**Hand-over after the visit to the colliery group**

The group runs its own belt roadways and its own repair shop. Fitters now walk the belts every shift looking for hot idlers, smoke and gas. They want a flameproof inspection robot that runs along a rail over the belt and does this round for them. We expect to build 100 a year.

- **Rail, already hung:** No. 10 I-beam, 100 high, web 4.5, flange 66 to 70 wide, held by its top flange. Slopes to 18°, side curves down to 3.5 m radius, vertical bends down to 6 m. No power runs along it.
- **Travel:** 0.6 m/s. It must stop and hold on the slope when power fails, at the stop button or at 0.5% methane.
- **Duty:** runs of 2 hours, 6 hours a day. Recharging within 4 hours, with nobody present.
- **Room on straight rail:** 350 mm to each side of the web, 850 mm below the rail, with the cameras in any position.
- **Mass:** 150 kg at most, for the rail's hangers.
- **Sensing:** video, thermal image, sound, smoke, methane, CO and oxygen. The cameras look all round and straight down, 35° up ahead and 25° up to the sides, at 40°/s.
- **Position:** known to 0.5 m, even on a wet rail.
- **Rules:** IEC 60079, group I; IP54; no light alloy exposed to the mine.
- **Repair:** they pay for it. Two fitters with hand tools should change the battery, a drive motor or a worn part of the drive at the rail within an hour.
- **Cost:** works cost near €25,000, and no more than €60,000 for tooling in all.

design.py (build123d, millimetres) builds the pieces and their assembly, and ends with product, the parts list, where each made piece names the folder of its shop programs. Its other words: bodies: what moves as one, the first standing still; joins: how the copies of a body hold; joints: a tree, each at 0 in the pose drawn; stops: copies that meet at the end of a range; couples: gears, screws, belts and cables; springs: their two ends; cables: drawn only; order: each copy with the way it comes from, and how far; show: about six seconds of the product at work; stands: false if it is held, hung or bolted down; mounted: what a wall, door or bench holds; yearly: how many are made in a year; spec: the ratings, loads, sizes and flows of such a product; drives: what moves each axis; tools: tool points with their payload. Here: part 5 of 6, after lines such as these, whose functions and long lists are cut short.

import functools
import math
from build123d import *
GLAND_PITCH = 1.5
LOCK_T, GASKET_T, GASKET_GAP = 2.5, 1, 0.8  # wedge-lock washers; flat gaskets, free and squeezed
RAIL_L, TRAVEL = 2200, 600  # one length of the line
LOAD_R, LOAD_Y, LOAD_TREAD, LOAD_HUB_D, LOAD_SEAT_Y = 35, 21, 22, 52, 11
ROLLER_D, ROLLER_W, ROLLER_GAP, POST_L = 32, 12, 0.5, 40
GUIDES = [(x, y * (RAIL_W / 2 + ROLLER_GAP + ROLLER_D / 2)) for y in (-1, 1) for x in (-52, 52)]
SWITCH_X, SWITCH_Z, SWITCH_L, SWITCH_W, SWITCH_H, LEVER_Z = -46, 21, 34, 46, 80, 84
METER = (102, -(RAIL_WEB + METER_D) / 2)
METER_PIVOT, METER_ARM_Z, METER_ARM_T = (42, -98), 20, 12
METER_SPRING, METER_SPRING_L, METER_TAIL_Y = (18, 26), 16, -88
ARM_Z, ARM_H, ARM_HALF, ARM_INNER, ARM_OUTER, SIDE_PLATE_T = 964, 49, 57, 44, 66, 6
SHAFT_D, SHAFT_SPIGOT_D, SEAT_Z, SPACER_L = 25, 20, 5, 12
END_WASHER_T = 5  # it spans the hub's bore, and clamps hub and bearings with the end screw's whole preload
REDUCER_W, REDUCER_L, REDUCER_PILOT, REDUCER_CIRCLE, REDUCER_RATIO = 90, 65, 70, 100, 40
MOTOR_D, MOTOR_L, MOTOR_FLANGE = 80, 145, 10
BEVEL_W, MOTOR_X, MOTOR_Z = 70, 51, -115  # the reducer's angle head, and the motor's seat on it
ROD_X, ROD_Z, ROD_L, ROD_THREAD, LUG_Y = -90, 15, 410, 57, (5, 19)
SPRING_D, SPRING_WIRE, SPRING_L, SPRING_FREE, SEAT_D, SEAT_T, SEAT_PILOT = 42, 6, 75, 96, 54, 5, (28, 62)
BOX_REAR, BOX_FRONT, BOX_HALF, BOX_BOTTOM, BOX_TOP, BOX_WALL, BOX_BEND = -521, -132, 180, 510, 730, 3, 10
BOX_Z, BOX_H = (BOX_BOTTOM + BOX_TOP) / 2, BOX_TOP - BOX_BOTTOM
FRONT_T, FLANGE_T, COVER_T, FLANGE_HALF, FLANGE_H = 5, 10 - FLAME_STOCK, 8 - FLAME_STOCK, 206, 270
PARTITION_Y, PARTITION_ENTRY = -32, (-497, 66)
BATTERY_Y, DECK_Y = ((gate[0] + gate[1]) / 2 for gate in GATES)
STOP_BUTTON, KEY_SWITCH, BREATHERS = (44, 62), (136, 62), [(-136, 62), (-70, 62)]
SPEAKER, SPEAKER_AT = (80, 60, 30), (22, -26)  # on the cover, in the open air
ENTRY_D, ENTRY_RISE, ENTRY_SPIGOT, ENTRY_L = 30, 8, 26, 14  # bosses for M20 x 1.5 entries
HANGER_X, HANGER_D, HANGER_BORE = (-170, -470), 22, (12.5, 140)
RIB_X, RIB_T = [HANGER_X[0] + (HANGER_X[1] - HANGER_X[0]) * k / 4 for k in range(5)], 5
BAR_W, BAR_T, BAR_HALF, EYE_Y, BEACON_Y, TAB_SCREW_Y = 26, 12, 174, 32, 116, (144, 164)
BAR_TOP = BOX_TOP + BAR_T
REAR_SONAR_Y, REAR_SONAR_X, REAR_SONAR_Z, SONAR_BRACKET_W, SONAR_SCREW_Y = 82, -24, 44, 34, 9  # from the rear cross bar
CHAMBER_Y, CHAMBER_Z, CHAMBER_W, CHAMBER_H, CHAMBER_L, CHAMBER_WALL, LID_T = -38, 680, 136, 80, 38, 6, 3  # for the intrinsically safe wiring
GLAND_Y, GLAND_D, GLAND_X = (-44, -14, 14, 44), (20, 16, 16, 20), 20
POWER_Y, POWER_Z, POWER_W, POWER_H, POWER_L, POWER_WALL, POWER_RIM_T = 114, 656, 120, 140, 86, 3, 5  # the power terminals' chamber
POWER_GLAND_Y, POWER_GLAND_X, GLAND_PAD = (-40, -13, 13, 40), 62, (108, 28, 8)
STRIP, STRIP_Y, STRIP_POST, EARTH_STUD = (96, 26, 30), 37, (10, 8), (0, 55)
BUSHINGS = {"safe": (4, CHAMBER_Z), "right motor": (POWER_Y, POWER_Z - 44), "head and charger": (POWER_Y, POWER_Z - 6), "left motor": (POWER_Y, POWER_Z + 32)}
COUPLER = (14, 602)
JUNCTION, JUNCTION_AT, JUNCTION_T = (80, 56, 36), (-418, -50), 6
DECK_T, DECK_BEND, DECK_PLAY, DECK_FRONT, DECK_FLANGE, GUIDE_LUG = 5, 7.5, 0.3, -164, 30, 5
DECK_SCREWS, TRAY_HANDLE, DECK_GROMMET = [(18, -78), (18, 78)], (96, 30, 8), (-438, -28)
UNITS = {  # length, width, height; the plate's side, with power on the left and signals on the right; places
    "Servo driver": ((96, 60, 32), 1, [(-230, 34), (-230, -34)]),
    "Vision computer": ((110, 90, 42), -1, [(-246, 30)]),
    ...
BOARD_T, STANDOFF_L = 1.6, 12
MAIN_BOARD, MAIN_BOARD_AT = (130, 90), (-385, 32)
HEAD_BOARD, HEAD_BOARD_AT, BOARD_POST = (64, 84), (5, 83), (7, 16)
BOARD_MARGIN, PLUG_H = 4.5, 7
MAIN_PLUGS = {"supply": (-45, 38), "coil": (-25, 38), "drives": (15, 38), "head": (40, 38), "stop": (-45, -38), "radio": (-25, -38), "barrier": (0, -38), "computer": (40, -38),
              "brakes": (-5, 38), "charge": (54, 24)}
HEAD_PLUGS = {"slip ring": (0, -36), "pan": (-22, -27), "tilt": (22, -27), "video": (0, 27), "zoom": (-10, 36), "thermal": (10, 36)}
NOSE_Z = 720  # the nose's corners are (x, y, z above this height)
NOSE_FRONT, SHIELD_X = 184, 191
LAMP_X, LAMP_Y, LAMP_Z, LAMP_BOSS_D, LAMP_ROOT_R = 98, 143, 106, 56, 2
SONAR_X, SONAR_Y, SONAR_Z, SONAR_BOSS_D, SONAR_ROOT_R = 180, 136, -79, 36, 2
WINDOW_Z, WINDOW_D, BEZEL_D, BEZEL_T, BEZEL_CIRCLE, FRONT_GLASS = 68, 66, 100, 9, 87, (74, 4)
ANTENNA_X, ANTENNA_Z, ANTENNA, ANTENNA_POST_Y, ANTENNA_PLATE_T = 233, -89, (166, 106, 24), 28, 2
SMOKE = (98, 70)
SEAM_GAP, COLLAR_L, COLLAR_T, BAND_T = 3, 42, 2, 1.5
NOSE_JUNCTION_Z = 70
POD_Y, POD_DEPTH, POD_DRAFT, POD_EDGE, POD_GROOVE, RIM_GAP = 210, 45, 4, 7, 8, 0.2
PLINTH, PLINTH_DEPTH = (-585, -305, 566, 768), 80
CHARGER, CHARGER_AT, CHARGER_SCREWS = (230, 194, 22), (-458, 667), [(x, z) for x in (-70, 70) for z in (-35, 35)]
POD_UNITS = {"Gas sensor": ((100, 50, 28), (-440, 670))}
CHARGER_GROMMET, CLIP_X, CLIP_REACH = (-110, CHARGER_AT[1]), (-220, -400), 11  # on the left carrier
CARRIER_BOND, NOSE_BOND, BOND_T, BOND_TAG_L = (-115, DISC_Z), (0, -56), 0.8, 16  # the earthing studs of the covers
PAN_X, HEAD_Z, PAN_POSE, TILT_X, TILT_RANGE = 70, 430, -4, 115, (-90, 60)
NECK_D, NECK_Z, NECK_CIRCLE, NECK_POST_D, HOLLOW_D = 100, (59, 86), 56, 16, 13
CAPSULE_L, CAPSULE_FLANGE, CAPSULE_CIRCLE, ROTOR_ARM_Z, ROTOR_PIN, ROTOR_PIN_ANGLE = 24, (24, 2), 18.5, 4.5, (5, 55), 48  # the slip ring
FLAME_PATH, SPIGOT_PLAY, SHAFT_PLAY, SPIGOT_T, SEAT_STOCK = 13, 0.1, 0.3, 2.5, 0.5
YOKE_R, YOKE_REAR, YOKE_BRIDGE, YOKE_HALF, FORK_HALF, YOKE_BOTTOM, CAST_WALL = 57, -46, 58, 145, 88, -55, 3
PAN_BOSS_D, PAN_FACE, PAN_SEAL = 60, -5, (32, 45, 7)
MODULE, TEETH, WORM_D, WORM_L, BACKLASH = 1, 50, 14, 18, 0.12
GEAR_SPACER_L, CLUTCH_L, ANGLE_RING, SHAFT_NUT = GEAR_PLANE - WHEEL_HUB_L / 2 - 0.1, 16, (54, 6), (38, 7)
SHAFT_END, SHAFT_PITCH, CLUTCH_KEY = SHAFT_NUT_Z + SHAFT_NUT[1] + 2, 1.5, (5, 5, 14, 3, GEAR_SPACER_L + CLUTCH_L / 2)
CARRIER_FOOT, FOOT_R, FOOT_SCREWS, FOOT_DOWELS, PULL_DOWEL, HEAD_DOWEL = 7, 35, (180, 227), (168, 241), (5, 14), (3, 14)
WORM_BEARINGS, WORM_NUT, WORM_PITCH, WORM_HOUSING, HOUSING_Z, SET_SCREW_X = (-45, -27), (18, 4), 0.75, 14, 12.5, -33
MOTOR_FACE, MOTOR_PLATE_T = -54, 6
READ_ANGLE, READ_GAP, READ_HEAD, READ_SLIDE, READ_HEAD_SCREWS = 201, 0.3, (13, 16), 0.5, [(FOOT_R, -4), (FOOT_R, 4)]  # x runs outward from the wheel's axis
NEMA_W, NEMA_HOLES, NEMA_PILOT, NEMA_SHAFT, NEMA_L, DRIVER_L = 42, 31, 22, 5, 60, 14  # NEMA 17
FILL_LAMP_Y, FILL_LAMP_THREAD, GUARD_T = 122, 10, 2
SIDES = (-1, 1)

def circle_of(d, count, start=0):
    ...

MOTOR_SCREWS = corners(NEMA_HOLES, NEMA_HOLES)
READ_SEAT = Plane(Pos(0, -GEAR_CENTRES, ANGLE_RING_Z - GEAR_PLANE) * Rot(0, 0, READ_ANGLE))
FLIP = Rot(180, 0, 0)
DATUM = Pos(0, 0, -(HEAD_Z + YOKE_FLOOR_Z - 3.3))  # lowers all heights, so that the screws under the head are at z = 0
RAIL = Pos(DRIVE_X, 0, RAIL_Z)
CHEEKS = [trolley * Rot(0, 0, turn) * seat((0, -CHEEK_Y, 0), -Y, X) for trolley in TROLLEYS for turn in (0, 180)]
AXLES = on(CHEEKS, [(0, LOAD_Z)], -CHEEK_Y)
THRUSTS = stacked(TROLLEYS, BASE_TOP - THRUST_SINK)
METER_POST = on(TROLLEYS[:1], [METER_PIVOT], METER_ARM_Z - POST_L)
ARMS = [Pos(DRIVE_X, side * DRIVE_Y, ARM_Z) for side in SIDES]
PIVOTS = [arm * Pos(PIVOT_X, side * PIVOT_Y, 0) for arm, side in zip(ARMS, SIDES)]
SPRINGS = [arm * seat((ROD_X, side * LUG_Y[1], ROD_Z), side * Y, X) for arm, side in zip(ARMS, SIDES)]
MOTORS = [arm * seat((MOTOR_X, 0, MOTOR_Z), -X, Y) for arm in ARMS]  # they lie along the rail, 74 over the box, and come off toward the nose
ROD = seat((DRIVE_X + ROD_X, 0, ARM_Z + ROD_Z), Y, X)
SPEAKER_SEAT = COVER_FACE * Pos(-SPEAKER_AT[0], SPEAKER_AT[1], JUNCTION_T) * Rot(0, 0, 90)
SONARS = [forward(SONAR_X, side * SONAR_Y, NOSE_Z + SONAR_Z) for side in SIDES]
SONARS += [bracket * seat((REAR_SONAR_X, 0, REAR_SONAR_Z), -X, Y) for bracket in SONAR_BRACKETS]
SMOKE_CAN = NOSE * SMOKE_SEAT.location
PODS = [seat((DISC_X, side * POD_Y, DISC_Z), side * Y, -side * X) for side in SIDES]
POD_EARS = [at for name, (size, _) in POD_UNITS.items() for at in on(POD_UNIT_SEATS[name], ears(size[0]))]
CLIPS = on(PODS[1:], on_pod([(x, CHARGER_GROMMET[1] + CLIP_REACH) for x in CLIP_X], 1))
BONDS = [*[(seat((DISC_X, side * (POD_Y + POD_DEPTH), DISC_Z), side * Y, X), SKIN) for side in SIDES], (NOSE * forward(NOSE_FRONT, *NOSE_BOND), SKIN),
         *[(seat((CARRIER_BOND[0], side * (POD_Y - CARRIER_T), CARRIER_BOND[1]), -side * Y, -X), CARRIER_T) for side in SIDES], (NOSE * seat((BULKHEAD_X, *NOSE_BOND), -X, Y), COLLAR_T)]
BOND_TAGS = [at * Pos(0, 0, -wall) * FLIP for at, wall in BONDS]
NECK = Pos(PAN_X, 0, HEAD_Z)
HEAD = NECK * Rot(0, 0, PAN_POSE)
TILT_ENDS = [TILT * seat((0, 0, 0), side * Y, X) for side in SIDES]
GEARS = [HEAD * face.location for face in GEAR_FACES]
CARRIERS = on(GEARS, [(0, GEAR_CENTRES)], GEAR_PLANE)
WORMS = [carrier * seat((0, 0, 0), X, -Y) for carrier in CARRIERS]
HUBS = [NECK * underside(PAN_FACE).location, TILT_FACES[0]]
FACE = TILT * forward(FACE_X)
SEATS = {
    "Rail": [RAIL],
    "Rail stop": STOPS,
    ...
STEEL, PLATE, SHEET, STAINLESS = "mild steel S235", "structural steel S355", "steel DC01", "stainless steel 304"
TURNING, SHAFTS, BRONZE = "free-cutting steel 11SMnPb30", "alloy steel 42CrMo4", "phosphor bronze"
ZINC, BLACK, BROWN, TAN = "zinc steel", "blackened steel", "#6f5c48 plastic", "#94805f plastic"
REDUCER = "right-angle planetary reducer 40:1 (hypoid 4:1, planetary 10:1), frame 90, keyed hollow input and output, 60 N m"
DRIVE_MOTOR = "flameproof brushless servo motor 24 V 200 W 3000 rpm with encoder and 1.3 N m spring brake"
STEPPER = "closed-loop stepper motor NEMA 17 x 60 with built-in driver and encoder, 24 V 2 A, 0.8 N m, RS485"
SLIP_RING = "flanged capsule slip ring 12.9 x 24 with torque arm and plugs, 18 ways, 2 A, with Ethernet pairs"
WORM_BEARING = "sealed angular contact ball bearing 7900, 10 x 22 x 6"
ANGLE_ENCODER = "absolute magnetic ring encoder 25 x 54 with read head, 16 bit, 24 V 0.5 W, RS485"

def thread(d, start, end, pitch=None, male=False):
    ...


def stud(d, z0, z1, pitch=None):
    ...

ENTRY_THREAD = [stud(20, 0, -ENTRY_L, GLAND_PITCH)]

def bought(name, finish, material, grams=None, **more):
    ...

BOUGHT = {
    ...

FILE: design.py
    "Load washer": bought("large washer ISO 7093 M8", "zinc steel", "steel", 6),
    "Roller core": bought("polyurethane-tyred ball bearing roller 8 x 32 x 12", "steel", "steel", 8),
    "Roller": bought("polyurethane-tyred ball bearing roller 8 x 32 x 12", BROWN, "TPU", 16),
    "Encoder": bought("intrinsically safe magnetic ring encoder, 12 V 0.5 W, 4096 counts", "black plastic", "stainless steel", 90, threads=[stud(5, 0, -8.5)]),
    "Encoder ring": bought("intrinsically safe magnetic ring encoder, 12 V 0.5 W, 4096 counts", "black plastic", "steel", 8),
    "Limit switch": bought("roller lever limit switch with return spring, 1 NC, 24 V 2 A", "#3c3f46 paint", "zinc", 260),
    "Switch lever": bought("roller lever limit switch with return spring, 1 NC, 24 V 2 A", "zinc steel", "steel", 55),
    "Tag reader": bought("intrinsically safe RFID tag reader 12 V 1 W", "#58b4bc plastic", "PC", 190),
    "Pivot bush": bought("flanged sintered bronze bush 25 x 30 x 18", "bronze", "bronze", 32),
    "End washer": bought(f"shaft end washer 8.4 x 32 x {END_WASHER_T}, 300 HV", "zinc steel", "steel", 29),
    "End lock washer": bought("wedge-lock washer pair DIN 25201 M8", "zinc steel", "steel", 1.5),
    "Wheel key": bought("parallel key DIN 6885 A 8 x 7 x 18", "steel", "steel", 7),
    "Reducer key": bought("parallel key DIN 6885 A 6 x 6 x 20", "steel", "steel", 5),
    "Reducer case": bought(REDUCER, "#8c8c96 paint", "steel", 1600, threads=[thread(6, (x, y, 0), (x, y, -16)) for x, y in circle_of(REDUCER_CIRCLE, 4, 45)]),
    "Reducer output": bought(REDUCER, "steel", "steel", 220),
    "Reducer input": bought(REDUCER, "steel", "steel", 190),
    "Drive stator": bought(DRIVE_MOTOR, "black paint", "steel", 1700),
    "Drive rotor": bought(DRIVE_MOTOR, "steel", "steel", 500),
    "Cross rod": bought("double-end stud GB/T 901 M16 x 410, class 8.8, with hexagon sockets", "zinc steel", "steel", 640, threads=[stud(16, 0, -ROD_THREAD), stud(16, -ROD_L, ROD_THREAD - ROD_L)]),
    "Neck washer": bought("wedge-lock washer pair DIN 25201 M8", "zinc steel", "steel", 1.5),
    "Neck socket": bought("flameproof plug and flanged socket with O-ring, spigot 20, 18 ways of 3 A", "#55565c steel", "stainless steel", 140),
    "Slip ring": bought(SLIP_RING, "black plastic", "PC", 9),
    "Slip ring rotor": bought(SLIP_RING, "black plastic", "PC", 3),
    "Pan seal": bought("lip seal 32 x 45 x 7 NBR", "black rubber", "rubber NBR", 9),
    "Stepper": bought(STEPPER, "black paint", "steel", 440, threads=[thread(3, (x, y, 0), (x, y, -5)) for x, y in MOTOR_SCREWS]),
    "Stepper rotor": bought(STEPPER, "steel", "steel", 105),
    "Worm bearing inner": bought(WORM_BEARING, "steel", "steel", 3),
    "Worm bearing outer": bought(WORM_BEARING, "steel", "steel", 7),
    "Worm nut": bought("lock nut DIN 981 KM0, M10 x 0.75", "steel", "steel", 4, threads=[thread(10, (0, 0, 0), (0, 0, WORM_NUT[1]), WORM_PITCH)]),
    "Worm wheel": bought("throated worm wheel, module 1, 50 teeth, for a right-hand single-start worm of 14, bore 38 H7", "bronze", BRONZE, 80),
    "Clutch key": bought("parallel key DIN 6885 A 5 x 5 x 14", "steel", "steel", 2.5),
    "Tolerance ring": bought("split tolerance ring BN 38 x 8 of 0.4 strip, slips at 18 to 24 N m", "steel", "spring steel", 3, flexible=True),
    "Angle ring": bought(ANGLE_ENCODER, "black plastic", "steel", 60),
    "Read head": bought(ANGLE_ENCODER, "black plastic", "PC", 8),
    "Shaft nut": bought("lock nut DIN 981 KM5, M25 x 1.5", "steel", "steel", 28, threads=[thread(SHAFT_D, (0, 0, 0), (0, 0, SHAFT_NUT[1]), SHAFT_PITCH)]),
    "Trunnion washer": bought("wedge-lock washer pair DIN 25201 M8", "zinc steel", "steel", 1.5),
    "Wave spring": bought("wave spring 25 x 30, 3.2 free, 120 N at 2", "steel", "spring steel", 2),
    "Trunnion bush": bought("nylon cable bush 11 x 13 x 62", "white plastic", "PA6", 2.7),
    "Web grommet": bought("nylon snap bush for a 13 hole", "black plastic", "PA6", 0.5),
    "Tilt seal": bought("lip seal 28 x 35 x 4 NBR", "black rubber", "rubber NBR", 3),
    "Thermal window": bought("germanium window 76 x 8", "#3a3d40 glass", "glass", 193),
    "Camera window": bought("toughened stepped glass 76 x 8 and 68 x 5", "#33323a glass", "glass", 136),
    "Thermal camera": bought("thermal camera module 384 x 288, 12 V 2.5 W", "black plastic", "aluminium", 300),
    "Zoom camera": bought("zoom camera module 4 MP 25x, 12 V 5 W", "black plastic", "aluminium", 380),
    "Fill lamp": bought("flameproof LED fill lamp 12 V 2 W, M20 x 1.5", "#55565c steel", "stainless steel", 50, threads=[stud(20, 0, -FILL_LAMP_THREAD, GLAND_PITCH)]),
    "Battery door seal": bought("O-ring 208 x 3 NBR", "black rubber", "rubber NBR", 6),
    "Breather": bought("flameproof breather with sintered flame arrester, for hydrogen, M20 x 1.5, 100 l/min at 1 bar", "stainless steel", "stainless steel", 70, threads=ENTRY_THREAD),
    "Battery bushing": bought("flameproof potted line bushing, M20 x 1.5, 2 cores of 50 A and 4 of 2 A, with plugs", "brass", "brass", 70, threads=ENTRY_THREAD),
    "Terminal strip": bought("increased-safety push-in terminal strip on rail TS 15, 6 terminals of 32 A and 14 of 10 A", "#8d909a plastic", "PA6", 110),
    "Earth stud": bought("weld-on earth stud M6 with clamp and nut", "stainless steel", STAINLESS, 15),
    "Deck grommet": bought("nylon snap bush for a 30 hole", "black plastic", "PA6", 2),
    "Charger grommet": bought("nylon snap bush for a 10 hole", "black plastic", "PA6", 0.4),
    "Cable clip": bought("lined P-clip for a cable of 6", "stainless steel", "stainless steel", 4),
    "Bond tag": bought("crimped earthing ring terminal M4", "zinc steel", "copper", 1),
    "Reducer head": bought(REDUCER, "black paint", "steel", 1100, threads=[thread(6, (x, y, 0), (x, y, 14)) for x, y in circle_of(REDUCER_CIRCLE, 4, 45)]),
    "Dowel sleeve": bought("hardened dowel sleeve 8 x 6.2 x 10", "steel", "steel", 1.6),
    "Face sleeve": bought("hardened dowel sleeve 7 x 5.2 x 10", "steel", "steel", 1.4),
    "Pull dowel": bought("dowel pin DIN 7979 D 5 x 14, tapped M3 for drawing", "steel", "steel", 2),
}


# ================================================================ bodies and joints
def share(k, of, *names):
    """The k-th of so many equal shares of each piece's copies."""
    return [f"{name}-{k * n + i + 1}" for name in names for n in [len(SEATS[name]) // of] for i in range(n)]


def every(*names):
    return share(0, 1, *names)


def some(name, *numbers):
    return [f"{name}-{n}" for n in numbers]


def seat_of(copy):
    name, _, number = copy.rpartition("-")
    return SEATS[name][int(number) - 1]


def point(frame, x=0, y=0, z=0):
    return [round(v, 4) for v in (DATUM * frame * Pos(x, y, z)).position]


def along(frame, x=0, y=0, z=1):
    return [round(v, 6) for v in (frame * Pos(x, y, z)).position - frame.position]


ENDS, HANDS, AXES = ("front", "rear"), ("right", "left"), ("pan", "tilt")


def trolley_rollers(k):
    return [*range(4 * k + 1, 4 * k + 5), 9 + 2 * k, 10 + 2 * k]


BODIES = {"rail": every("Rail", "Rail stop", "Rail stop screw", "Buffer")}
for k, end in enumerate(ENDS):
    BODIES[f"{end} trolley"] = share(k, 2, "Trolley base", "Swivel bush", "Thrust housing washer", "Trolley cheek", "Cheek screw", "Load axle", "Load axle nut", "Load bearing inner",
                                     "Load washer", "Load screw", "Reader bracket", "Tag reader", "Reader screw", "Cheek dowel", "Buffer pad", "Pad screw", "Earthing brush",
                                     "Roller screw", "Guide screw", "Guide washer", "Guide nut")
    BODIES[f"{end} trolley"] += [copy for name in ("Roller post", "Roller core") for copy in some(name, *trolley_rollers(k))]
BODIES["front trolley"] += some("Bracket screw", 1, 2, 3, 4) + every("Meter block", "Meter block screw", "Meter pivot", "Meter washer", "Meter pivot screw", "Meter spring",
                                                                       "Meter spring pilot", "Switch bracket", "Limit switch", "Switch screw")
BODIES["rear trolley"] += some("Bracket screw", 5, 6)
BODIES |= {f"load wheel {k + 1}": share(k, 4, "Load hub", "Load tyre", "Load bearing outer") for k in range(4)}
BODIES |= {f"roller {k + 1}": share(k, 12, "Roller") for k in range(12)}
BODIES |= {"meter arm": every("Meter arm", "Meter axle", "Meter nut", "Meter bearing inner", "Encoder"),
           "meter wheel": every("Meter hub", "Meter tyre", "Meter bearing outer", "Encoder ring"), "lever": every("Switch lever")}
for k, hand in enumerate(HANDS):
    BODIES[f"{hand} arm"] = [f"Drive arm {hand}-1", *share(k, 2, "Pivot bush", "Side plate", "Side plate screw", "Reducer case", "Reducer head", "Reducer screw", "Drive stator", "Motor screw"),
                             *share(k, 3, "Main bearing outer", "Outer spacer")]
    BODIES[f"{hand} wheel"] = [*share(k, 2, "Drive shaft", "Wheel key", "Reducer key", "Drive hub", "Drive tyre", "Hub seal", "Reducer output"),
                               *share(k, 3, "Main bearing inner", "Inner spacer"), *share(k + 2, 4, "End washer", "End lock washer", "End screw")]
    BODIES[f"{hand} rotor"] = share(k, 2, "Drive rotor", "Reducer input")
BODIES["cross rod"] = every("Cross rod", "Clamp spring", "Spring seat", "Spring nut")
BODIES["yoke"] = [*every("Yoke", "Port plug", "Yoke gasket", "Yoke cover", "Yoke cover screw", "Pan seal", "Worm carrier", "Worm carrier screw", "Worm bearing outer", "Stepper", "Stepper screw",
                         "Read head", "Read head screw", "Tilt bearing outer", "Tilt seal", "Stop pin", "Side cap", "Cap seal", "Cap screw", "Cap trim", "Head board", "Slip ring rotor"),
                  *share(2, 3, "Main bearing outer", "Outer spacer"), *share(1, 2, "Board screw"), *every("Pull dowel", "Rotor pin", "Dowel sleeve", "Fork screw")]
BODIES |= {f"{axis} worm": share(k, 2, "Worm", "Worm bearing inner", "Worm nut", "Worm set screw", "Stepper rotor") for k, axis in enumerate(AXES)}
BODIES["camera"] = [*share(1, 2, "Gear spacer", "Clutch key", "Clutch hub", "Tolerance ring", "Worm wheel", "Angle ring", "Shaft nut"), *every("Trunnion bush", "Web grommet", "Head dowel"),
                    *every("Camera pod", "Face gasket", "Drive trunnion", "Trunnion washer", "Trunnion bolt", "Cable trunnion", "Trunnion screw", "Tilt bearing inner", "Wave spring", "Stop disc",
                           "Face plate", "Face sleeve", "Face screw", "Thermal window", "Camera window", "Window ring", "Lens guard", "Thermal camera", "Zoom camera", "Camera screw", "Fill lamp")]
BODIES["chassis"] = [copy for copy in every(*SEATS) if not any(copy in body for body in BODIES.values())]


def hinge(name, parent, frame, moves=None, **more):
    return {"name": name, "type": "hinge", "on": parent, "moves": moves or name, "at": point(frame), "axis": along(frame), **more}


ARM_SWING, METER_SWING = 2.8, 6
ROD_SLIDE = SPRING_L - SEAT_PILOT[1]
# The rail is straight here, so it limits the swivels, arms and rod. The kingpins have no stop: on the tightest curve, of 3 m radius,
# the trolleys turn 5.5 degrees, and both arms swing 5 degrees to one side and take the rod with them
SWIVEL = round(math.degrees(ROLLER_GAP / GUIDES[1][0]), 2)
JOINTS = [{"name": "travel", "type": "slide", "on": "rail", "moves": "chassis", "at": point(RAIL), "axis": [1, 0, 0], "range": [-TRAVEL, TRAVEL]},
          *[hinge(f"{end} swivel", "chassis", THRUSTS[k], f"{end} trolley", range=[-SWIVEL, SWIVEL]) for k, end in enumerate(ENDS)],
          *[hinge(f"load wheel {k + 1}", f"{ENDS[k // 2]} trolley", axle * Pos(0, 0, LOAD_Y)) for k, axle in enumerate(AXLES)],
          *[hinge(f"roller {n}", f"{end} trolley", SEATS["Roller"][n - 1]) for k, end in enumerate(ENDS) for n in trolley_rollers(k)],
          hinge("meter arm", "front trolley", METER_POST[0] * Pos(0, 0, POST_L), range=[-METER_SWING, 0]),
          hinge("meter wheel", "meter arm", SEATS["Meter hub"][0]),
          hinge("lever", "front trolley", SEATS["Switch lever"][0], range=[-45, 45], holds_by=["Limit switch-1", "Switch lever-1"]),  # its own spring returns it; the strikers hang in the roadway
          {"name": "cross rod", "type": "slide", "on": "chassis", "moves": "cross rod", "at": point(ROD), "axis": [0, 1, 0], "range": [-ROD_SLIDE, ROD_SLIDE]}]
for k, hand in enumerate(HANDS):
    JOINTS += [hinge(f"{hand} arm", "chassis", PIVOTS[k] * (FLIP if k else Pos()), range=[0, ARM_SWING]),
               hinge(f"{hand} wheel", f"{hand} arm", ARMS[k]), hinge(f"{hand} rotor", f"{hand} arm", MOTORS[k])]
# The head by itself tilts 60 degrees up. Under this body the controller stops it at 42 degrees looking ahead, 30 to the side and 8 to the rear,
# short of antenna, pods and box; it reads both angles on the shafts themselves, so they stay true when a clutch slips.
# The range listed is the head's own, without these limits that change with the pan angle
JOINTS += [hinge("pan", "chassis", HEAD, "yoke"), hinge("tilt", "yoke", TILT_ENDS[0], "camera", range=list(TILT_RANGE)),
           *[hinge(f"{axis} worm", "yoke", WORMS[k]) for k, axis in enumerate(AXES)]]

COUPLES = [*[{"follows": f"{hand} wheel", "drive": "travel", "between": [f"Drive tyre-{k + 1}", "Rail-1"], "friction": True} for k, hand in enumerate(HANDS)],
           *[{"follows": f"{hand} rotor", "drive": f"{hand} wheel", "ratio": REDUCER_RATIO, "between": share(k, 2, "Reducer input", "Reducer output"), "unit": True} for k, hand in enumerate(HANDS)],
           *[{"follows": f"load wheel {n}", "drive": "travel", "between": [f"Load tyre-{n}", "Rail-1"], "friction": True} for n in range(1, 5)],
           {"follows": "meter wheel", "drive": "travel", "between": ["Meter tyre-1", "Rail-1"], "friction": True},
           *[{"follows": f"{axis} worm", "drive": axis, "ratio": TEETH, "between": share(k, 2, "Worm", "Worm wheel")} for k, axis in enumerate(AXES)]]

STOPS_MET = [*[{"joint": "travel", "at": way * TRAVEL, "between": share(k, 2, "Buffer pad", "Buffer")} for k, way in enumerate((1, -1))],
             *[{"joint": f"{hand} arm", "at": 0, "between": [f"Drive tyre-{k + 1}", "Rail-1"]} for k, hand in enumerate(HANDS)],
             *[{"joint": f"{hand} arm", "at": ARM_SWING, "between": [f"Drive arm {hand}-1", f"Spring seat-{k + 1}"]} for k, hand in enumerate(HANDS)],
             *[{"joint": f"{end} swivel", "at": way * SWIVEL, "between": [f"Roller-{4 * k + n}", "Rail-1"]} for k, end in enumerate(ENDS) for way, n in ((-1, 1), (1, 2))],
             *[{"joint": "cross rod", "at": -side * ROD_SLIDE, "between": [f"Spring seat-{k + 1}", f"Drive arm {HANDS[k]}-1"]} for k, side in enumerate(SIDES)],
             {"joint": "meter arm", "at": 0, "between": ["Meter tyre-1", "Rail-1"]}]

SPRING_ENDS = [*[{"copy": f"Clamp spring-{k + 1}", "from": ["cross rod", point(SPRINGS[k], z=SPRING_L)], "to": [f"{hand} arm", point(SPRINGS[k])]} for k, hand in enumerate(HANDS)],
               {"copy": "Meter spring-1", "from": ["front trolley", point(SEATS["Meter spring"][0])], "to": ["meter arm", point(SEATS["Meter spring"][0], z=METER_SPRING_L)]}]

# Each wheel: 0.64 N m x 40 x 0.9 on a radius of 80 gives 290 N, and 3000 rpm gives 0.63 m/s; a slope of 18 degrees asks 520 N of both.
# Each spring gives 990 N and its tyre 1540 N, so at a friction of 0.4 both grip with 1230 N; both brakes hold 1300 N.
# Each stepper: 0.55 N m at 333 rpm, 0.8 N m at rest, x 50 x 0.4 with the worms packed in gear grease; the pod's weight, its seals and speeding up
# ask 8 N m. That is 210 MPa on the wheel's flanks and 320 N along the worm; at the clutch's 24 N m it is 360 MPa and 960 N.
# Travel names the right motor and is rated for both; pan and tilt have no brake, their worms lock themselves
DRIVES = [{"joint": "travel", "by": ["Drive stator-1", "Drive rotor-1"], "rated": 580, "peak": 750, "speed": 600, "brake": True},
          *[{"joint": axis, "by": share(k, 2, "Stepper", "Stepper rotor"), "rated": 11, "peak": 15, "speed": 40, "brake": True} for k, axis in enumerate(AXES)]]


# ================================================================ joins
def joined(kind, firsts, seconds):
    """Each of the first copies to the second copy that carries it, shared out evenly."""
    return [[copy, seconds[k * len(seconds) // len(firsts)], kind] for k, copy in enumerate(firsts)]


POD_SHELLS = ["Pod right-1"] * 5 + ["Pod left-1"] * 5
SHELL_POSTS = every("Pod post", "Plinth post")
NUT_SHEETS = ["Carrier right-1"] * len(POD_EARS) + ["Carrier left-1"] * len(CLIPS) + ["Bulkhead-1"] * 2
JOINS = [
    # Screws and nuts in metal that have no lock nut or lock washer are set with threadlocker
    # MAG welds, before the box is painted: fillets, and at the front a bevel weld with a fillet inside. The seams of front and partition are welded
    # in the empty chambers; then the ribs go in from the rear, one by one. Flange and cover are faced afterwards, and each chamber is tested alone at 1 MPa.
    *joined("weld", every("Box rib", "Battery rib", "Partition", "Box top", "Box front", "Box flange", "Carrier lug"), ["Box tub-1"]),
    *joined("weld", [*every("Box rib", "Battery rib", "Partition", "Box front", "Box flange", "Cross bar"), "Junction plate-1"], ["Box top-1"]),
    *joined("weld", [*every("Box rib", "Battery rib", "Box front", "Box flange", "Screw cup"), "Entry boss-10"], ["Partition-1"]),
    *joined("weld", [*every("Stiffener", "Cover handle"), *some("Entry boss", 6, 7, 8, 9), "Junction plate-2"], ["Box cover-1"]),
    *joined("weld", some("Entry boss", 1, 2, 3, 4, 5), ["Box front-1"]),
    *joined("weld", every("Front rib", "Terminal chamber", "Power chamber", "Strip post", "Earth stud", "Head bracket", "Nose stay"), ["Box front-1"]),
    *joined("weld", every("Gland pad", "Power rim"), ["Power chamber-1"]),
    *joined("weld", every("Screw cup"), ["Box flange-1"]),
    *joined("weld", every("Hanger post"), every("Cross bar")),
    *joined("weld", every("Pivot bridge"), ["Spine-1"]),
    # TIG stitches
    *joined("weld", every("Collar right", "Collar left"), ["Bulkhead-1"]),
    *joined("glue", every("Nose block"), ["Nose-1"]),
    *joined("glue", SHELL_POSTS, POD_SHELLS),
    *joined("press", every("Insert"), every("Nose block") + SHELL_POSTS),  # melted in
    *joined("glue", every("Front glass", "Antenna", "Encoder ring"), every("Bezel", "Antenna cover", "Meter hub")),
    *joined("glue", every("Thermal window", "Camera window", "Lens guard"), ["Face plate-1"]),
    *joined("glue", every("Cap trim"), every("Side cap")),
    *joined("glue", every("Port plug"), ["Yoke-1"]),  # thread sealant
    *joined("press", every("Clinch nut"), NUT_SHEETS),
    *joined("press", every("Standoff"), ["Board plate-1"]),
    *joined("press", every("Cover pin"), ["Box flange-1"]),
    *joined("press", every("Cheek dowel"), every("Trolley base")),
    *joined("press", every("Head dowel"), ["Drive trunnion-1"] + ["Cable trunnion-1"] * 2),
    *joined("press", every("Swivel seal", "Hub seal"), every("Swivel cap", "Drive hub")),
    *joined("overmould", every("Load tyre", "Drive tyre", "Meter tyre"), every("Load hub", "Drive hub", "Meter hub")),
    *joined("press", every("Swivel bush"), every("Trolley base")),
    *joined("press", every("Load bearing outer"), every("Load hub")),
    *joined("press", every("Meter bearing outer"), every("Meter hub")),
    *joined("press", every("Pivot bush"), every("Drive arm right", "Drive arm left")),

    *joined("press", every("Main bearing outer"), every("Drive arm right", "Drive arm left", "Yoke")),
    *joined("press", some("Main bearing inner", 1, 2, 3, 4), every("Drive shaft")),
    *joined("press", every("Pan seal", "Tilt seal", "Tilt bearing outer", "Stop pin", "Pull dowel", "Rotor pin", "Dowel sleeve"), ["Yoke-1"]),
    *joined("press", every("Face sleeve"), ["Camera pod-1"]),
    *joined("press", every("Worm bearing inner"), every("Worm")),
    *joined("press", every("Worm bearing outer"), every("Worm carrier")),
    *joined("press", every("Tolerance ring"), every("Clutch hub")),
    *joined("press", every("Worm wheel"), every("Tolerance ring")),
    *joined("press", every("Trunnion bush"), every("Cable trunnion")),
    *joined("press", every("Neck grommet", "Antenna grommet", "Web grommet", "Deck grommet", "Charger grommet"),
            every("Head bracket", "Antenna plate", "Antenna backing", "Camera pod", "Board plate", "Carrier left")),  # they snap in
]


# ================================================================ order of assembly
def put(copies, way=1, travel=120, **more):
    """Steps for copies that come from their own +z side (way -1: from the -z side), or all from one given way."""
    steps = {}
    for copy in copies:
        heading = along(seat_of(copy), z=way) if isinstance(way, int) else way
        steps.setdefault(tuple(round(v, 4) + 0.0 for v in heading), []).append(copy)
    return [{"put": together, "from": list(heading), "travel": travel, **more} for heading, together in steps.items()]


def in_turn(copies, way=1):
    return [step for copy in copies for step in put([copy], way)]


def group(name, first, steps, way=None, travel=400, **more):
    """A group that is built aside on its first copies, and then put in."""
    return [{"group": name, "steps": [{"put": first}, *steps]}, {"put": [f"@{name}"], **({"from": list(way), "travel": travel} if way else {}), **more}]


def bearing(name, n, way):
    return put([f"{name} inner-{n}", f"{name} outer-{n}"], way)


def tyred(tyre):
    return [{"put": [tyre], "in_place": "poured"}]


def clinch(sheet):
    return put([copy for copy, host in zip(every("Clinch nut"), NUT_SHEETS) if host == sheet], travel=10)


def bond(k):
    return in_turn(share(k, len(BONDS), "Bond washer", "Bond screw", "Bond tag", "Bond nut"))


UP, DOWN, AHEAD, BEHIND = (0, 0, 1), (0, 0, -1), (1, 0, 0), (-1, 0, 0)

FRONT_STEPS = [*put(every("Front rib"), BEHIND), *put(some("Entry boss", 1, 2, 3, 4, 5)), *put(every("Strip post", "Earth stud", "Nose stay"))]
BOX_STEPS = [*group("front plate", ["Box front-1"], FRONT_STEPS, AHEAD), *put(every("Partition"), UP), *put(every("Box top")),
             *[step for k in range(len(RIB_X)) for step in put(share(k, len(RIB_X), "Box rib", "Battery rib"), BEHIND, 400)], {"put": ["Entry boss-10"], "path": [[0, -50, 0], [-120, 0, 0]]},
             *group("flange", ["Box flange-1"], put(every("Screw cup"), -1), BEHIND), *put([*every("Cross bar"), "Junction plate-1"]), *put(share(0, 2, "Carrier lug"), (0, -1, 0)), *put(share(1, 2, "Carrier lug"), (0, 1, 0)),
             *put(every("Hanger post")), *put(every("Head bracket"), AHEAD), *in_turn(every("Terminal chamber", "Power chamber", "Gland pad", "Power rim")), *put(every("Cover pin")),
             *put(every("Wall bushing", "Antenna coupler")), {"put": ["Battery bushing-1"], "path": [[0, -50, 0], [-120, 0, 0]]},
             *[{"put": [f"Terminal strip-{k + 1}"], "path": [[30, 0, 0], [0, -side * 12, 0], [120, 0, 0]]} for k, side in enumerate(SIDES)], *put(every("Strip screw")),
             *put(every("Large gland")), *put(every("Gland")), *put(every("Neck grommet")), *put(every("Eye washer")), *put(every("Lifting eye")),
             *put(every("Sonar bracket")), *put(every("Sonar bracket screw")), *put(share(1, 2, "Sonar")), *put(share(1, 2, "Sonar nut")),
             *put(["Junction box-1"]), *put(share(0, 2, "Junction screw"))]
COVER_STEPS = [*put([*some("Entry boss", 6, 7, 8, 9), "Junction plate-2"]), *put(every("Stiffener", "Cover handle"), BEHIND), *put(every("Stop button", "Key switch", "Breather", "Speaker")),
               *put(every("Speaker screw"))]

DECK_STEPS = [*put(every("Standoff"), -1), *put(every("Tray handle")), *put(every("Handle screw")), *put(every("Deck grommet", "Long deck screw")),
              *put(every(*UNITS)), *put(every("Unit screw")), *put(every("Controller board")), *put(share(0, 2, "Board screw"))]
TRAY_STEPS = [*put(every("Battery")), *put(every("Battery screw"))]


def roller_steps(numbers):
    return [*put(some("Roller post", *numbers)), *[step for n in numbers for step in put([f"Roller core-{n}", f"Roller-{n}"])]]


def cheek_steps(k):
    n, outward = k + 1, along(CHEEKS[k])
    wheel = [*put([f"Load tyre-{n}"]), *bearing("Load bearing", 2 * n - 1, 1), *bearing("Load bearing", 2 * n, 1)]
    steps = [*put([f"Load axle-{n}"], -1), *put([f"Load axle nut-{n}"]), *group(f"load wheel {n}", [f"Load hub-{n}"], wheel, along(CHEEKS[k], z=-1)),
             *in_turn([f"Load washer-{n}", f"Load screw-{n}"]), *roller_steps([9 + k]), *put([f"Roller screw-{n}"])]
    return [*group(f"cheek {n}", [f"Trolley cheek-{n}"], steps, outward), *put(share(k, 4, "Cheek dowel")), *put(share(k, 4, "Cheek screw"))]


def trolley_steps(k):
    base = [*put(share(k, 2, "Swivel bush")), *put(share(k, 2, "Thrust housing washer", "Thrust shaft washer")), *roller_steps(trolley_rollers(k)[:4]),
            *[step for name in ("Guide screw", "Guide washer", "Guide nut", "Buffer pad", "Pad screw", "Earthing brush") for step in put(share(k, 2, name))],
            *group(f"{ENDS[k]} swivel cap", share(k, 2, "Swivel cap"), put(share(k, 2, "Swivel seal"), -1), UP)]
    return [*group(f"{ENDS[k]} base", share(k, 2, "Trolley base"), base, UP), *in_turn(share(k, 2, "Kingpin", "Kingpin nut")), *cheek_steps(2 * k), *cheek_steps(2 * k + 1)]


METER_WHEEL = [*tyred("Meter tyre-1"), *bearing("Meter bearing", 2, -1), *bearing("Meter bearing", 1, -1), *put(every("Encoder ring"))]
METER_STEPS = [*put(every("Meter block")), *put(every("Meter block screw")), *put(every("Meter spring pilot")), *put(every("Meter spring")),
               *group("meter arm", ["Meter arm-1"], [*put(every("Meter axle")), *put(every("Meter nut")), *group("meter wheel", ["Meter hub-1"], METER_WHEEL, UP),
                                                     *put(every("Encoder")), *put(every("Meter pivot"), -1)], (0, -1, 0)),
               *in_turn(every("Meter washer", "Meter pivot screw"))]
SENSOR_STEPS = [*put(every("Switch bracket", "Reader bracket")), *put(every("Bracket screw")), *put(every("Limit switch", "Switch lever")), *put(every("Switch screw")),
                *put(every("Tag reader")), *put(every("Reader screw"))]


def arm_steps(k):
    n, hand = k + 1, HANDS[k]
    shaft = [*bearing("Main bearing", 2 * n - 1, 1), *in_turn(share(k, 3, "Inner spacer", "Outer spacer")), *bearing("Main bearing", 2 * n, 1), *put(share(k, 2, "Wheel key", "Reducer key"), AHEAD)]
    steps = [*put(share(k, 2, "Pivot bush")), *group(f"{hand} shaft", [f"Drive shaft-{n}"], shaft, DOWN),
             *put(share(k, 2, "Reducer case", "Reducer head", "Reducer output", "Reducer input"), DOWN), *put(share(k, 2, "Reducer screw")),
             *put(share(k, 2, "Side plate")), *put(share(k, 2, "Side plate screw")),
             *group(f"{hand} wheel", [f"Drive hub-{n}"], [*tyred(f"Drive tyre-{n}"), *put([f"Hub seal-{n}"], -1)], UP),
             *in_turn(share(k + 2, 4, "End washer", "End lock washer", "End screw"))]
    return [*group(f"{hand} arm", [f"Drive arm {hand}-1"], steps, UP), *in_turn(share(k, 4, "End washer", "End lock washer", "End screw"))]


GEAR_STEPS = [*put(every("Pivot bridge")), *put(every("Arm pivot")), *put(every("Pivot nut")), *put(every("Rod post")), *put(every("Rod post screw")), *trolley_steps(0), *trolley_steps(1), *METER_STEPS, *SENSOR_STEPS,
              *arm_steps(0), *arm_steps(1),
              *[step for k in range(2) for step in put(share(k, 2, "Drive stator", "Drive rotor"), -1)], *put(every("Motor screw"))]
ROD_STEPS = [*put(every("Clamp spring")), *put(every("Spring seat")), *put(every("Spring nut"))]


def worm_drive(k, **way):
    """A carrier with its worm and motor is built aside, and doweled in the yoke."""
    n = k + 1
    steps = [*bearing("Worm bearing", 2 * n - 1, -1), *group(f"{AXES[k]} worm", [f"Worm-{n}"], bearing("Worm bearing", 2 * n, -1), along(WORMS[k])), *put([f"Worm nut-{n}"]),
             *put(share(k, 2, "Stepper", "Stepper rotor"), -1), *put(share(k, 2, "Stepper screw")), *put(share(k, 2, "Worm set screw"))]
    return [*group(f"{AXES[k]} drive", [f"Worm carrier-{n}"], steps, **way), *put(share(k, 2, "Pull dowel")), *put(share(k, 2, "Worm carrier screw"))]


def wheel_steps(k):
    """The throated wheel comes in beside its place and moves sideways into the worm; then the hub centres it."""
    n, out = k + 1, along(HUBS[k], z=120)
    return [*put([f"Gear spacer-{n}"]), {"put": [f"Clutch key-{n}"], "path": [along(HUBS[k], 4, 0, 0), out]}, {"put": [f"Worm wheel-{n}"], "path": [along(GEARS[k], 0, -3, 0), out]},
            *group(f"{AXES[k]} clutch", [f"Clutch hub-{n}"], put([f"Tolerance ring-{n}"], -1), along(HUBS[k])), *in_turn(share(k, 2, "Angle ring", "Shaft nut", "Read head")),
            *put(share(k, 2, "Read head screw"))]


def trunnion_steps(k):
    name = ("Drive trunnion", "Cable trunnion")[k]
    return [*group(name.lower(), [f"{name}-1"], put(share(k, 3, "Head dowel"), -1), along(TILT_ENDS[k])), *bearing("Tilt bearing", k + 1, 1)]


FACE_STEPS = [*put(every("Thermal window", "Camera window"), -1), *put(every("Window ring"), -1), *put(every("Thermal camera", "Zoom camera"), -1), *put(every("Camera screw")),
              *put(every("Lens guard")), *put(every("Fill lamp"))]
HEAD_STEPS = [*put(every("Port plug")), *put(every("Pan seal"), DOWN), *bearing("Main bearing", 6, -1), *in_turn(share(2, 3, "Outer spacer", "Inner spacer"), -1), *bearing("Main bearing", 5, -1),
              *put(every("Pan shaft")), *put(every("Dowel sleeve", "Rotor pin")), *put(every("Tilt seal")), *put(every("Stop pin")),
              *worm_drive(1, path=[along(HEAD, 0, -1, 0), along(HEAD, -13, 0, -3), [0, 0, -140]]), *worm_drive(0, way=DOWN), *wheel_steps(0),
              *put(every("Slip ring", "Slip ring rotor")), *put(every("Slip ring screw")), *put(every("Neck socket")), *put(every("Socket screw")),
              *group("camera pod", ["Camera pod-1"], put(every("Face sleeve")), along(HEAD, 1, 0, 0)), *trunnion_steps(0), *in_turn(every("Trunnion washer", "Trunnion bolt")), *wheel_steps(1),
              *trunnion_steps(1), *in_turn(every("Wave spring", "Stop disc")), *put(share(2, 3, "Head dowel")), *put(every("Trunnion screw")), *put(every("Trunnion bush")),
              {"put": every("Web grommet"), "path": [along(HEAD, 0, 12, 0), along(HEAD, 200, 0, 0)]}, *put(every("Face gasket")), *group("face", ["Face plate-1"], FACE_STEPS, along(FACE)), *put(every("Face screw")),
              *[step for k, hand in enumerate(HANDS) for step in group(f"{hand} cap", share(k, 2, "Side cap"), put(share(k, 2, "Cap seal"), -1), along(TILT_ENDS[k]))],
              *put(every("Cap screw")), *put(every("Cap trim")),
              *put(every("Yoke gasket"), -1), *group("yoke cover", ["Yoke cover-1"], [*put(every("Head board")), *put(share(1, 2, "Board screw"))], DOWN), *put(every("Yoke cover screw", "Fork screw")),
              *put(every("Neck post"))]

PANEL_STEPS = [*put(["Antenna grommet-1"]), *put(every("Antenna post"), -1), *put(share(0, 2, "Antenna screw")), *group("antenna cover", ["Antenna cover-1"], put(every("Antenna"), -1), AHEAD), *put(every("Antenna cover screw"))]
NOSE_STEPS = [*[step for n in range(1, 5) for step in group(f"nose block {n}", [f"Nose block-{n}"], put([f"Insert-{n}"]), BEHIND)],
              *group("bezel", ["Bezel-1"], put(every("Front glass"), -1), AHEAD), *put(every("Front camera"), -1), *put(every("Bezel screw")),
              *put(every("Shoulder lamp", "Smoke sensor") + share(0, 2, "Sonar")), *put(every("Stud washer")), *put(every("Stud nut") + share(0, 2, "Sonar nut")),
              *bond(2), *group("antenna", ["Antenna plate-1"], PANEL_STEPS, AHEAD), *in_turn(["Antenna backing-1", "Antenna grommet-2"]), *put(share(1, 2, "Antenna screw"))]


def pod_steps(k):
    hand, inward, fixings = HANDS[k], along(PODS[k], z=-1), range(5 + 5 * k, 10 + 5 * k)
    fittings = [*put(every("Charger")), *put(every("Charger washer")), *put(every("Charger screw"))] if k else []
    carried = [*put(every("Charger grommet", "Cable clip")), *put(every("Clip screw"))] if k else [*put(every(*POD_UNITS)), *put(every("Pod unit screw"))]
    steps = [*put(SHELL_POSTS[5 * k : 5 * k + 5]), *put(some("Insert", *fixings)), *bond(k), *in_turn(share(k, 2, "Disc pad", "Pod disc")), *put(share(k, 2, "Disc screw")), *fittings,
             *group(f"{hand} carrier", [f"Carrier {hand}-1"], [*clinch(f"Carrier {hand}-1"), *carried, *bond(3 + k)], inward), *put(some("Shell screw", *fixings))]
    return [*group(f"{hand} pod", [f"Pod {hand}-1"], steps, along(PODS[k])), *put(share(k, 2, "Carrier screw", "Lug screw"))]


ROBOT_STEPS = [*BOX_STEPS, *group("tray", ["Battery tray-1"], TRAY_STEPS, BEHIND), *put(every("Tray screw")),
               *group("board plate", ["Board plate-1"], DECK_STEPS, BEHIND), *put(every("Deck screw")), *put(every("Tray stop"), BEHIND), *put(every("Tray stop screw")),
               *put(every("Door seal", "Battery door seal")), *group("cover", ["Box cover-1"], COVER_STEPS, BEHIND),
               *put(every("Cover washer")), *put(every("Cover screw")), *put(every("Lid gasket", "Power gasket")), *put(every("Terminal lid", "Power lid")), *put(every("Lid screw")),
               *group("collar", ["Bulkhead-1"], [*put(["Collar right-1"], (0, -1, 0)), *put(["Collar left-1"], (0, 1, 0)), *clinch("Bulkhead-1"), *bond(5), *put(["Junction box-2"]), *put(share(1, 2, "Junction screw"))], AHEAD),
               *put(every("Stay screw")), *group("head", ["Yoke-1"], HEAD_STEPS, DOWN), *put(every("Neck washer")), *put(every("Neck screw")),
               *group("nose", ["Nose-1"], NOSE_STEPS, AHEAD), *put(some("Shell screw", 1, 2, 3, 4)),
               *group("running gear", ["Spine-1"], GEAR_STEPS, UP), *put(every("Hanger washer")), *put(every("Hanger screw")),
               *put(every("Cross rod"), travel=ROD_L), *ROD_STEPS, *put(every("Beacon")), *pod_steps(0), *pod_steps(1)]
ORDER = [{"put": ["Rail-1"]}, *group("robot", ["Box tub-1"], ROBOT_STEPS, AHEAD, RAIL_L),
         *[step for k, end in enumerate(ENDS) for step in group(f"{end} stop", share(k, 2, "Rail stop"), put(share(k, 2, "Buffer")), DOWN)], *put(every("Rail stop screw"))]


# ================================================================ cables
def cable(d, finish, *corners, frame=Pos()):
    """A cable round the corners, on the chassis until a body's name among them says otherwise."""
    bodies, ways, body = [], [], "chassis"
    for corner in corners:
        if isinstance(corner, str):
            body = corner
        else:
            bodies.append(body)
            ways.append(Vector(*point(frame, *corner)))
    legs = [b - a for a, b in zip(ways, ways[1:])]
    room = [leg.length / ((0 < k) + (k < len(legs) - 1) or 1) for k, leg in enumerate(legs)]
    through = [(bodies[0], ways[0], legs[0])]
    for k in range(1, len(legs)):
        back = min(room[k - 1], room[k], 16 * d)
        through += [(bodies[k], ways[k] - legs[k - 1].normalized() * back, legs[k - 1]), (bodies[k], ways[k] + legs[k].normalized() * back, legs[k])]
    through.append((bodies[-1], ways[-1], legs[-1]))
    kept = [a for a, b in zip(through, [*through[1:], None]) if b is None or (b[1] - a[1]).length > 2]
    return {"d": d, "finish": finish, "through": [[on, [round(v, 2) for v in at], [round(v, 4) for v in way.normalized()]] for on, at, way in kept]}


def socket(name, x, k=0):
    """A place on the row of sockets of a unit on the board plate."""
    (_, _, height), side, places = UNITS[name]
    return places[k][0] + x, DECK_Y + side * (DECK_T / 2 + height), BOX_Z + places[k][1]


def main_plug(name):
    x, z = MAIN_PLUGS[name]
    return MAIN_BOARD_AT[0] + x, DECK_Y + DECK_T / 2 - STANDOFF_L - BOARD_T - PLUG_H, BOX_Z + MAIN_BOARD_AT[1] + z


def head_plug(name):
    x, y = HEAD_PLUGS[name]
    return HEAD_BOARD_AT[0] + x, HEAD_BOARD_AT[1] + y, YOKE_BOTTOM - GASKET_GAP + BOARD_POST[1] + BOARD_T + PLUG_H


def rising(at, z):
    return [at, (*at[:2], z)]


def leaving(at, y):
    """From a plug, square to the board plate, out to that lane."""
    return [at, (at[0], y, at[2])]


def arch(d, finish, start, end, y):
    return cable(d, finish, *leaving(start, y), *leaving(end, y)[::-1])


def through_deck(k, start, end):
    """The k-th of six ways round the middle of the board plate's grommet, from one lane to another."""
    x, z = circle_of(18, 6)[k]
    return leaving((DECK_GROMMET[0] + x, start, BOX_Z + DECK_GROMMET[1] + z), end)


def crossing(finish, start, k, end):
    """From the signal side of the board plate to its power side."""
    return cable(3, finish, *leaving(start, 20), *through_deck(k, 20, 128), *leaving(end, 128)[::-1])


def behind_cover(place):
    """The last leg to a switch in the box's cover."""
    y, z = place[0], BOX_Z + place[1]
    return [(-484, y, z), (BOX_REAR - FLANGE_T - COVER_T - ENTRY_RISE + 40, y, z)]


def bight(x, lane, out, back):
    """A cable doubles back at that x, in the lane at that y: out at one height and back at another."""
    return [(x, lane, out), (x, lane, back)]


def looped(d, finish, start, lane, out, back, entry, inside=32, slack=()):
    """From the board plate to an entry in the front wall by way of the door: a service loop. A lead that starts near the door first runs through more slack."""
    door = RIB_X[-1] - 14
    return cable(d, finish, *leaving(start, lane), *slack, *bight(door, lane, out, back), (BOX_FRONT - 100, lane, entry[1]), (BOX_FRONT - 38, *entry), (BOX_FRONT + ENTRY_RISE - inside, *entry))


def head_core(y, z):
    """One of the four bundles in the bushing for head and charger."""
    return BUSHINGS["head and charger"][0] + 3 * y, BUSHINGS["head and charger"][1] + 3 * z


def head_signal(start, side):
    """Through the board plate's grommet to the head's bushing. The service loop is a double fold outside the motor cables, with the two leads side by side."""
    core, lane, apart = head_core(0, side), 152, 3 * side
    middle = 624 - apart
    return cable(3, SIGNAL, *leaving(start, 14), *through_deck(1, 14, lane), *bight(-280 - apart, lane, 596 + apart, middle), *bight(-420 - apart, lane, middle, core[1]),
                 (BOX_FRONT - 100, lane, core[1]), (BOX_FRONT - 38, *core), (BOX_FRONT - 24, *core))


def from_gland(k, z):
    """From the safe bushing's terminals up through a gland, counted from the left."""
    x, y = BOX_FRONT + GLAND_X, CHAMBER_Y - GLAND_Y[k]
    return [*([(x, BUSHINGS["safe"][0] - 12, CHAMBER_Z - 3 * k + 6), (x, y, CHAMBER_Z - 3 * k + 6)] if k else [(x, y, CHAMBER_Z + 12)]), (x, y, z)]


def from_strip(k, z):
    """From a terminal strip up through a gland of the power chamber, counted from the right."""
    x, y, low = BOX_FRONT + POWER_GLAND_X, POWER_Y + POWER_GLAND_Y[k], POWER_Z - (24 if 0 < k < 3 else 40)
    strip = POWER_Y + math.copysign(STRIP_Y, POWER_GLAND_Y[k])
    return [(BOX_FRONT + STRIP_POST[1] + STRIP[2], strip, low), (x + 14, strip, low), (x, y, POWER_Z + 36), (x, y, z)]


def motor_lead(k, reach):
    """The last leg into a drive motor's gland."""
    y, z = MOTOR_D / 2 + 18, -108
    return [point(DATUM.inverse() * MOTORS[k], y + reach, 0, z), f"{HANDS[k]} arm", point(DATUM.inverse() * MOTORS[k], y, 0, z)]


def bond_lead(k, *between):
    """From a cover's earthing tag to the one on the steel behind it."""
    start, end = ([point(DATUM.inverse() * tag, x, 0, 2) for x in (BOND_TAG_L, BOND_TAG_L + 14)] for tag in BOND_TAGS[k::3])
    return cable(2.5, EARTH, *start, *between, *end[::-1])


def on_carrier(k, *corners):
    """Places on a worm carrier, in the yoke's axes."""
    return [tuple((HEAD.inverse() * CARRIERS[k] * Pos(corner)).position) for corner in corners]


def to_nose_box(k, x=68):
    z = NOSE_Z + NOSE_JUNCTION_Z + 8 * k
    return [(x, 0, z), (JUNCTION[2] - SEAM_GAP, 0, z)]


def to_gear_box(k, z):
    return rising((JUNCTION_AT[0], JUNCTION_AT[1] + 14 * k, BOX_TOP + JUNCTION_T + JUNCTION[2]), z)[::-1]


#   The key switch turns the battery on through its protection circuit. Its leads leave the battery's chamber through the bushing in the partition.
#   29 V, 12 A: charger, charge relay, blocking diode, the 15 A fuse, battery. The diode keeps the battery off the charger's cable at all times,
#   and the relay opens both its poles except at the dock's tag.
#   25.6 V, 40 A, switched: battery, fuse, contactor, both servo drivers (12 A each, limited to 18 A for speeding up) and the brake chopper.
#   25.6 V, 3 A, switched: contactor, a 5 A fuse, neck socket, four of the slip ring's ways, head board, both steppers and both angle encoders.
#   25.6 V, 2 A: a 5 A fuse, controller board; from there vision computer, radio, barrier and the coils of the contactor and both relays.
#   12 V, 1.5 A, intrinsically safe, blue: barrier, safe bushing, junction boxes, and the speaker and all lamps and sensors outside the box.
#   12 V, 1.2 A: head board, both cameras, fill lamps. Each board makes its own 3.3 V.
# Each drive motor has its phases, earth, brake and encoder in one cable of 13 cores from its servo driver, through a bushing of its own; the controller runs the drivers over CAN.
# The middle bushing of the power chamber takes the charger and the head's supply on its 4 thick cores, and RS485 and Ethernet on 10 thin ones.
# Each stepper has its driver built in, and passes supply and RS485 on to the read head of its axis.
# Both head cameras send Ethernet over the head board, eight of the slip ring's ways and that bushing to the radio's switch, where the vision computer listens.
# Front camera and speaker, which has its own amplifier, microphone and codec, reach that switch on Ethernet pairs in the blue cables, through the barrier.
# The antenna has its own coax, through the coupler that makes it safe.
# The service loops let the board plate out to its stop, once the battery's plug at the door is drawn.
# The leads of stop button and key switch let the cover come off its pins, and far enough for a hand to draw their plugs.
# Supply and return are drawn as one cable, and the safe chamber's terminals as its bushing
# The stop button and the methane trip, at 0.5%, lie in series with the coils of contactor, brake relay and charge relay, and the processor reads both. Either cuts all three axes,
# the whole head and the charger. The brake relay has a contact in each brake's lead and in each driver's STO line, so both spring brakes close whatever the drivers do;
# the chopper takes the 160 W that a slope feeds back until then. The processor starts only if the mirror contacts show that contactor and brake relay have dropped.
# Limit switch, four sonars, gas sensor, smoke sensor, encoder and tag readers reach the controller through the barrier, the sensors on RS485.
# Static drains from the coat of nose and pods through a stud and a bond lead each; discs, charger, antenna and lamps bear on those coats.
# From the box it drains through the bond lead, the trolleys and their brushes to the rail, whose underside is left bare.
POWER, SIGNAL, SAFE, SHEATH, EARTH = "red rubber", "grey rubber", "#3d55b8 rubber", "black rubber", "green rubber"
PACK_X, PACK_Z = PARTITION_ENTRY[0], BOX_Z + PARTITION_ENTRY[1]
CHARGER_Z, CLIP_Y = CHARGER_AT[1], POD_Y + 5
STEPPER_PLUG = MOTOR_FACE - NEMA_L - DRIVER_L / 2
READ_PLUG = [tuple(READ_SEAT.from_local_coords((FOOT_R, -READ_HEAD[1] / 2 - reach, ANGLE_RING[1] / 2))) for reach in (0, 9)]
ROTOR_Z = PAN_FACE - SHAFT_END - ROTOR_ARM_Z - 3.5
CABLES = [
    # in the battery's chamber
    cable(8, POWER, (PACK_X, BATTERY_Y - 16, PACK_Z), (PACK_X, PARTITION_Y - ENTRY_RISE - 9, PACK_Z)),
    # in the equipment's chamber: power
    cable(8, POWER, *leaving((PACK_X, PARTITION_Y + 14, PACK_Z - 2), 12), *leaving((DECK_GROMMET[0], 12, BOX_Z + DECK_GROMMET[1]), 132), *leaving(socket("Fuse holder", -4), 132)[::-1]),
    cable(3, SIGNAL, *leaving((PACK_X, PARTITION_Y + 14, PACK_Z + 5), 10), (-518, 40, 650), (-518, 116, 650), (-484, 136, 655), *behind_cover(KEY_SWITCH)),
    arch(5, POWER, socket("Fuse holder", 8), socket("Contactor", -12), 138),
    *[arch(5, POWER, socket("Contactor", x), socket("Servo driver", -36, k), 138) for k, x in enumerate((12, 6))],
    arch(4, POWER, socket("Contactor", 1), socket("Brake chopper", 10), 136),
    arch(3, POWER, socket("Contactor", -7), socket("Fuse holder", 11), 132),
    looped(3, POWER, socket("Fuse holder", 4), 126, 544, 644, head_core(1, -1)),
    looped(4, POWER, socket("Charge relay", 6), 122, 700, 656, head_core(1, 1), slack=bight(-336, 122, 672, 700)),
    arch(4, POWER, socket("Charge relay", -6), socket("Blocking diode", -6), 120),
    arch(4, POWER, socket("Blocking diode", 6), socket("Fuse holder", 1), 116),
    looped(8, SHEATH, socket("Servo driver", 10), 146, 632, 682, BUSHINGS["left motor"]),
    looped(8, SHEATH, socket("Servo driver", 10, 1), 146, 562, 612, BUSHINGS["right motor"]),
    *[arch(4, SIGNAL, socket("Brake relay", x), socket("Servo driver", -10, k), 130) for k, x in enumerate((4, 12))],  # brake lead and STO line
    arch(3, SIGNAL, socket("Servo driver", 34, 1), socket("Servo driver", 34), 134),
    # through the board plate
    crossing(POWER, main_plug("supply"), 2, socket("Fuse holder", -10)),
    crossing(SIGNAL, main_plug("coil"), 0, socket("Contactor", -3)),
    crossing(SIGNAL, main_plug("brakes"), 4, socket("Brake relay", -10)),
    crossing(SIGNAL, main_plug("charge"), 3, socket("Charge relay", 0)),
    crossing(SIGNAL, main_plug("drives"), 5, socket("Servo driver", -22, 1)),
    head_signal(main_plug("head"), -1),
    head_signal(socket("Radio", 20), 1),
    # signals
    cable(3, SIGNAL, *leaving(main_plug("stop"), 36), *bight(-320, 36, 644, 666), (-450, 36, 666), *behind_cover(STOP_BUTTON)),
    arch(3, SIGNAL, main_plug("computer"), socket("Vision computer", -30), 16),
    arch(3, SIGNAL, main_plug("barrier"), socket("Barrier", -10), 14),
    arch(3, SIGNAL, main_plug("radio"), socket("Radio", -30), 20),
    arch(4, SIGNAL, socket("Vision computer", 30), socket("Radio", 30), 16),
    arch(3, SIGNAL, socket("Barrier", 20), socket("Radio", -10), 16),
    looped(5, SAFE, socket("Barrier", 30), 2, 590, 640, BUSHINGS["safe"]),
    looped(3, SHEATH, socket("Radio", 10), 6, 556, 580, COUPLER, 24),
    # from the power chamber, in armoured cable
    *[cable(4, SHEATH, (BOX_FRONT + ENTRY_RISE + 20, y, z), (BOX_FRONT + 52, y, z), (BOX_FRONT + 52, y + side * (STRIP_Y - 8), z), (BOX_FRONT + STRIP_POST[1] + STRIP[2], y + side * (STRIP_Y - 8), z))
      for name, side in (("right motor", -1), ("head and charger", -1), ("head and charger", 1), ("left motor", 1)) for y, z in [BUSHINGS[name]]],
    cable(10, SHEATH, *from_strip(0, 790), (-54, 74, ARM_Z + MOTOR_Z + 10), (-54, 8, ARM_Z + MOTOR_Z), *motor_lead(0, 32)),
    cable(8, SHEATH, *from_strip(1, 790), (-14, 92, 790), (20, 70, 700), (PAN_X, 0, 660), (PAN_X, 0, HEAD_Z + NECK_Z[1] + 46)),
    cable(6, SHEATH, *from_strip(2, 792), (CHARGER_GROMMET[0], 188, 792), (CHARGER_GROMMET[0], 186, CHARGER_Z), (CHARGER_GROMMET[0], 233, CHARGER_Z), (-175, CLIP_Y, CHARGER_Z),
          (CLIP_X[0], CLIP_Y, CHARGER_Z), (CLIP_X[1], CLIP_Y, CHARGER_Z), (CHARGER_AT[0], CLIP_Y, CHARGER_Z), (CHARGER_AT[0], POD_Y + PLINTH_DEPTH, CHARGER_Z)),
    cable(10, SHEATH, *from_strip(3, 785), (-56, 172, ARM_Z + MOTOR_Z), *motor_lead(1, 34)),
    # intrinsically safe, from the other chamber
    cable(6, SAFE, *from_gland(0, 786), (-40, -40, 780), (60, -53, 775), *to_nose_box(-2, 76)),
    cable(6, SAFE, *from_gland(1, 794), (-215, -22, 794), (-310, -22, 800), *to_gear_box(2, 805)),
    cable(4, SAFE, *from_gland(2, 770), (-56, -96, 800), (-54, -128, 890), (-12, -128, 920), (-12, -128, 1060), "meter arm", (30, -100, 1175), (*METER, 1175), (*METER, 1124)),
    cable(7, SHEATH, *from_gland(3, 768), (-56, -108, 800), (-56, -108, 890), (SWITCH_X, -108, 930), "front trolley", (SWITCH_X, -108, 986)),
    *[cable(3, SAFE, point(DATUM.inverse() * sonar, z=-38), point(DATUM.inverse() * sonar, z=-76), *to_gear_box(k, BAR_TOP + REAR_SONAR_Z)[skip:])
      for sonar, k, skip in zip(SONARS[2:], (-2.3, 2.3), (1, 0))],
    cable(3, SHEATH, "front trolley", (*METER_PIVOT, 1042), (METER_PIVOT[0], -130, 1060), "chassis", (-60, -148, 1030), (-150, -140, 940), (HANGER_X[0], -TAB_SCREW_Y[0], 800),
          (HANGER_X[0], -TAB_SCREW_Y[0], BAR_TOP + 8)),  # bonds the trolley to the box
    cable(4, SHEATH, "rear trolley", (-686, -109, 1078), (-800, -160, 1066), "chassis", (-868, -170, 985), (-790, -170, 875), (-640, -160, 805), *to_gear_box(-1, 822)),
    cable(3, SAFE, (HANGER_X[1] + 12, -BEACON_Y, BAR_TOP + 6), (-435, -BEACON_Y, BAR_TOP + 6), *to_gear_box(-2, 795)),
    cable(4, SAFE, (-390, -222, 685), (-350, -222, 685), (-335, -194, 700), (-335, -194, 800), *to_gear_box(0, 800)),
    cable(4, SAFE, *rising(point(DATUM.inverse() * SPEAKER_SEAT, SPEAKER[0] / 2, -16, 20), 800), *to_gear_box(1, 800)),
    # bonds of the covers
    bond_lead(0), bond_lead(1), bond_lead(2, (130, 30, 700), (40, 30, 700)),
    # in the nose
    cable(4, SHEATH, "front trolley", (10, 109, 1082), (-70, 122, 1082), "chassis", (-56, 134, 830), (50, 70, 822), *to_nose_box(4)),
    cable(4, SAFE, (SHIELD_X - 87, 0, NOSE_Z + WINDOW_Z), *to_nose_box(0)),
    *[cable(4, SAFE, (LAMP_X - 14, side * LAMP_Y, NOSE_Z + LAMP_Z), (60, side * LAMP_Y, NOSE_Z + LAMP_Z), *to_nose_box(k, 60)) for side, k in ((-1, 3), (1, 2))],
    *[cable(4, SAFE, (SONAR_X - 38, side * SONAR_Y, NOSE_Z + SONAR_Z), (90, side * SONAR_Y, NOSE_Z + SONAR_Z), (90, side * 60, 770), *to_nose_box(k, 84)) for side, k in ((-1, -1), (1, 1))],
    cable(3, SAFE, point(DATUM.inverse() * SMOKE_CAN, z=-14), (*SMOKE, 700), *to_nose_box(-3)),
    cable(4, SHEATH, (ANTENNA_X + 16, 0, NOSE_Z + ANTENNA_Z), (130, 0, NOSE_Z + ANTENNA_Z), (90, 24, COUPLER[1]), (0, *COUPLER), (BOX_FRONT + ENTRY_RISE + 46, *COUPLER)),
    # in the head
    cable(6, SIGNAL, (0, 0, NECK_Z[1] - FLAME_PATH - 9), (0, 0, PAN_FACE - SHAFT_END + CAPSULE_L), frame=NECK),
    *[cable(3, SIGNAL, "yoke", (x, 4.5, ROTOR_Z), (x, 14, ROTOR_Z), (x, 28, -40), (x, 38, -36), (x, 36, -14), *rising(head_plug(name), -14)[::-1], frame=HEAD) for name, x in (("slip ring", -1.6), ("video", 1.6))],
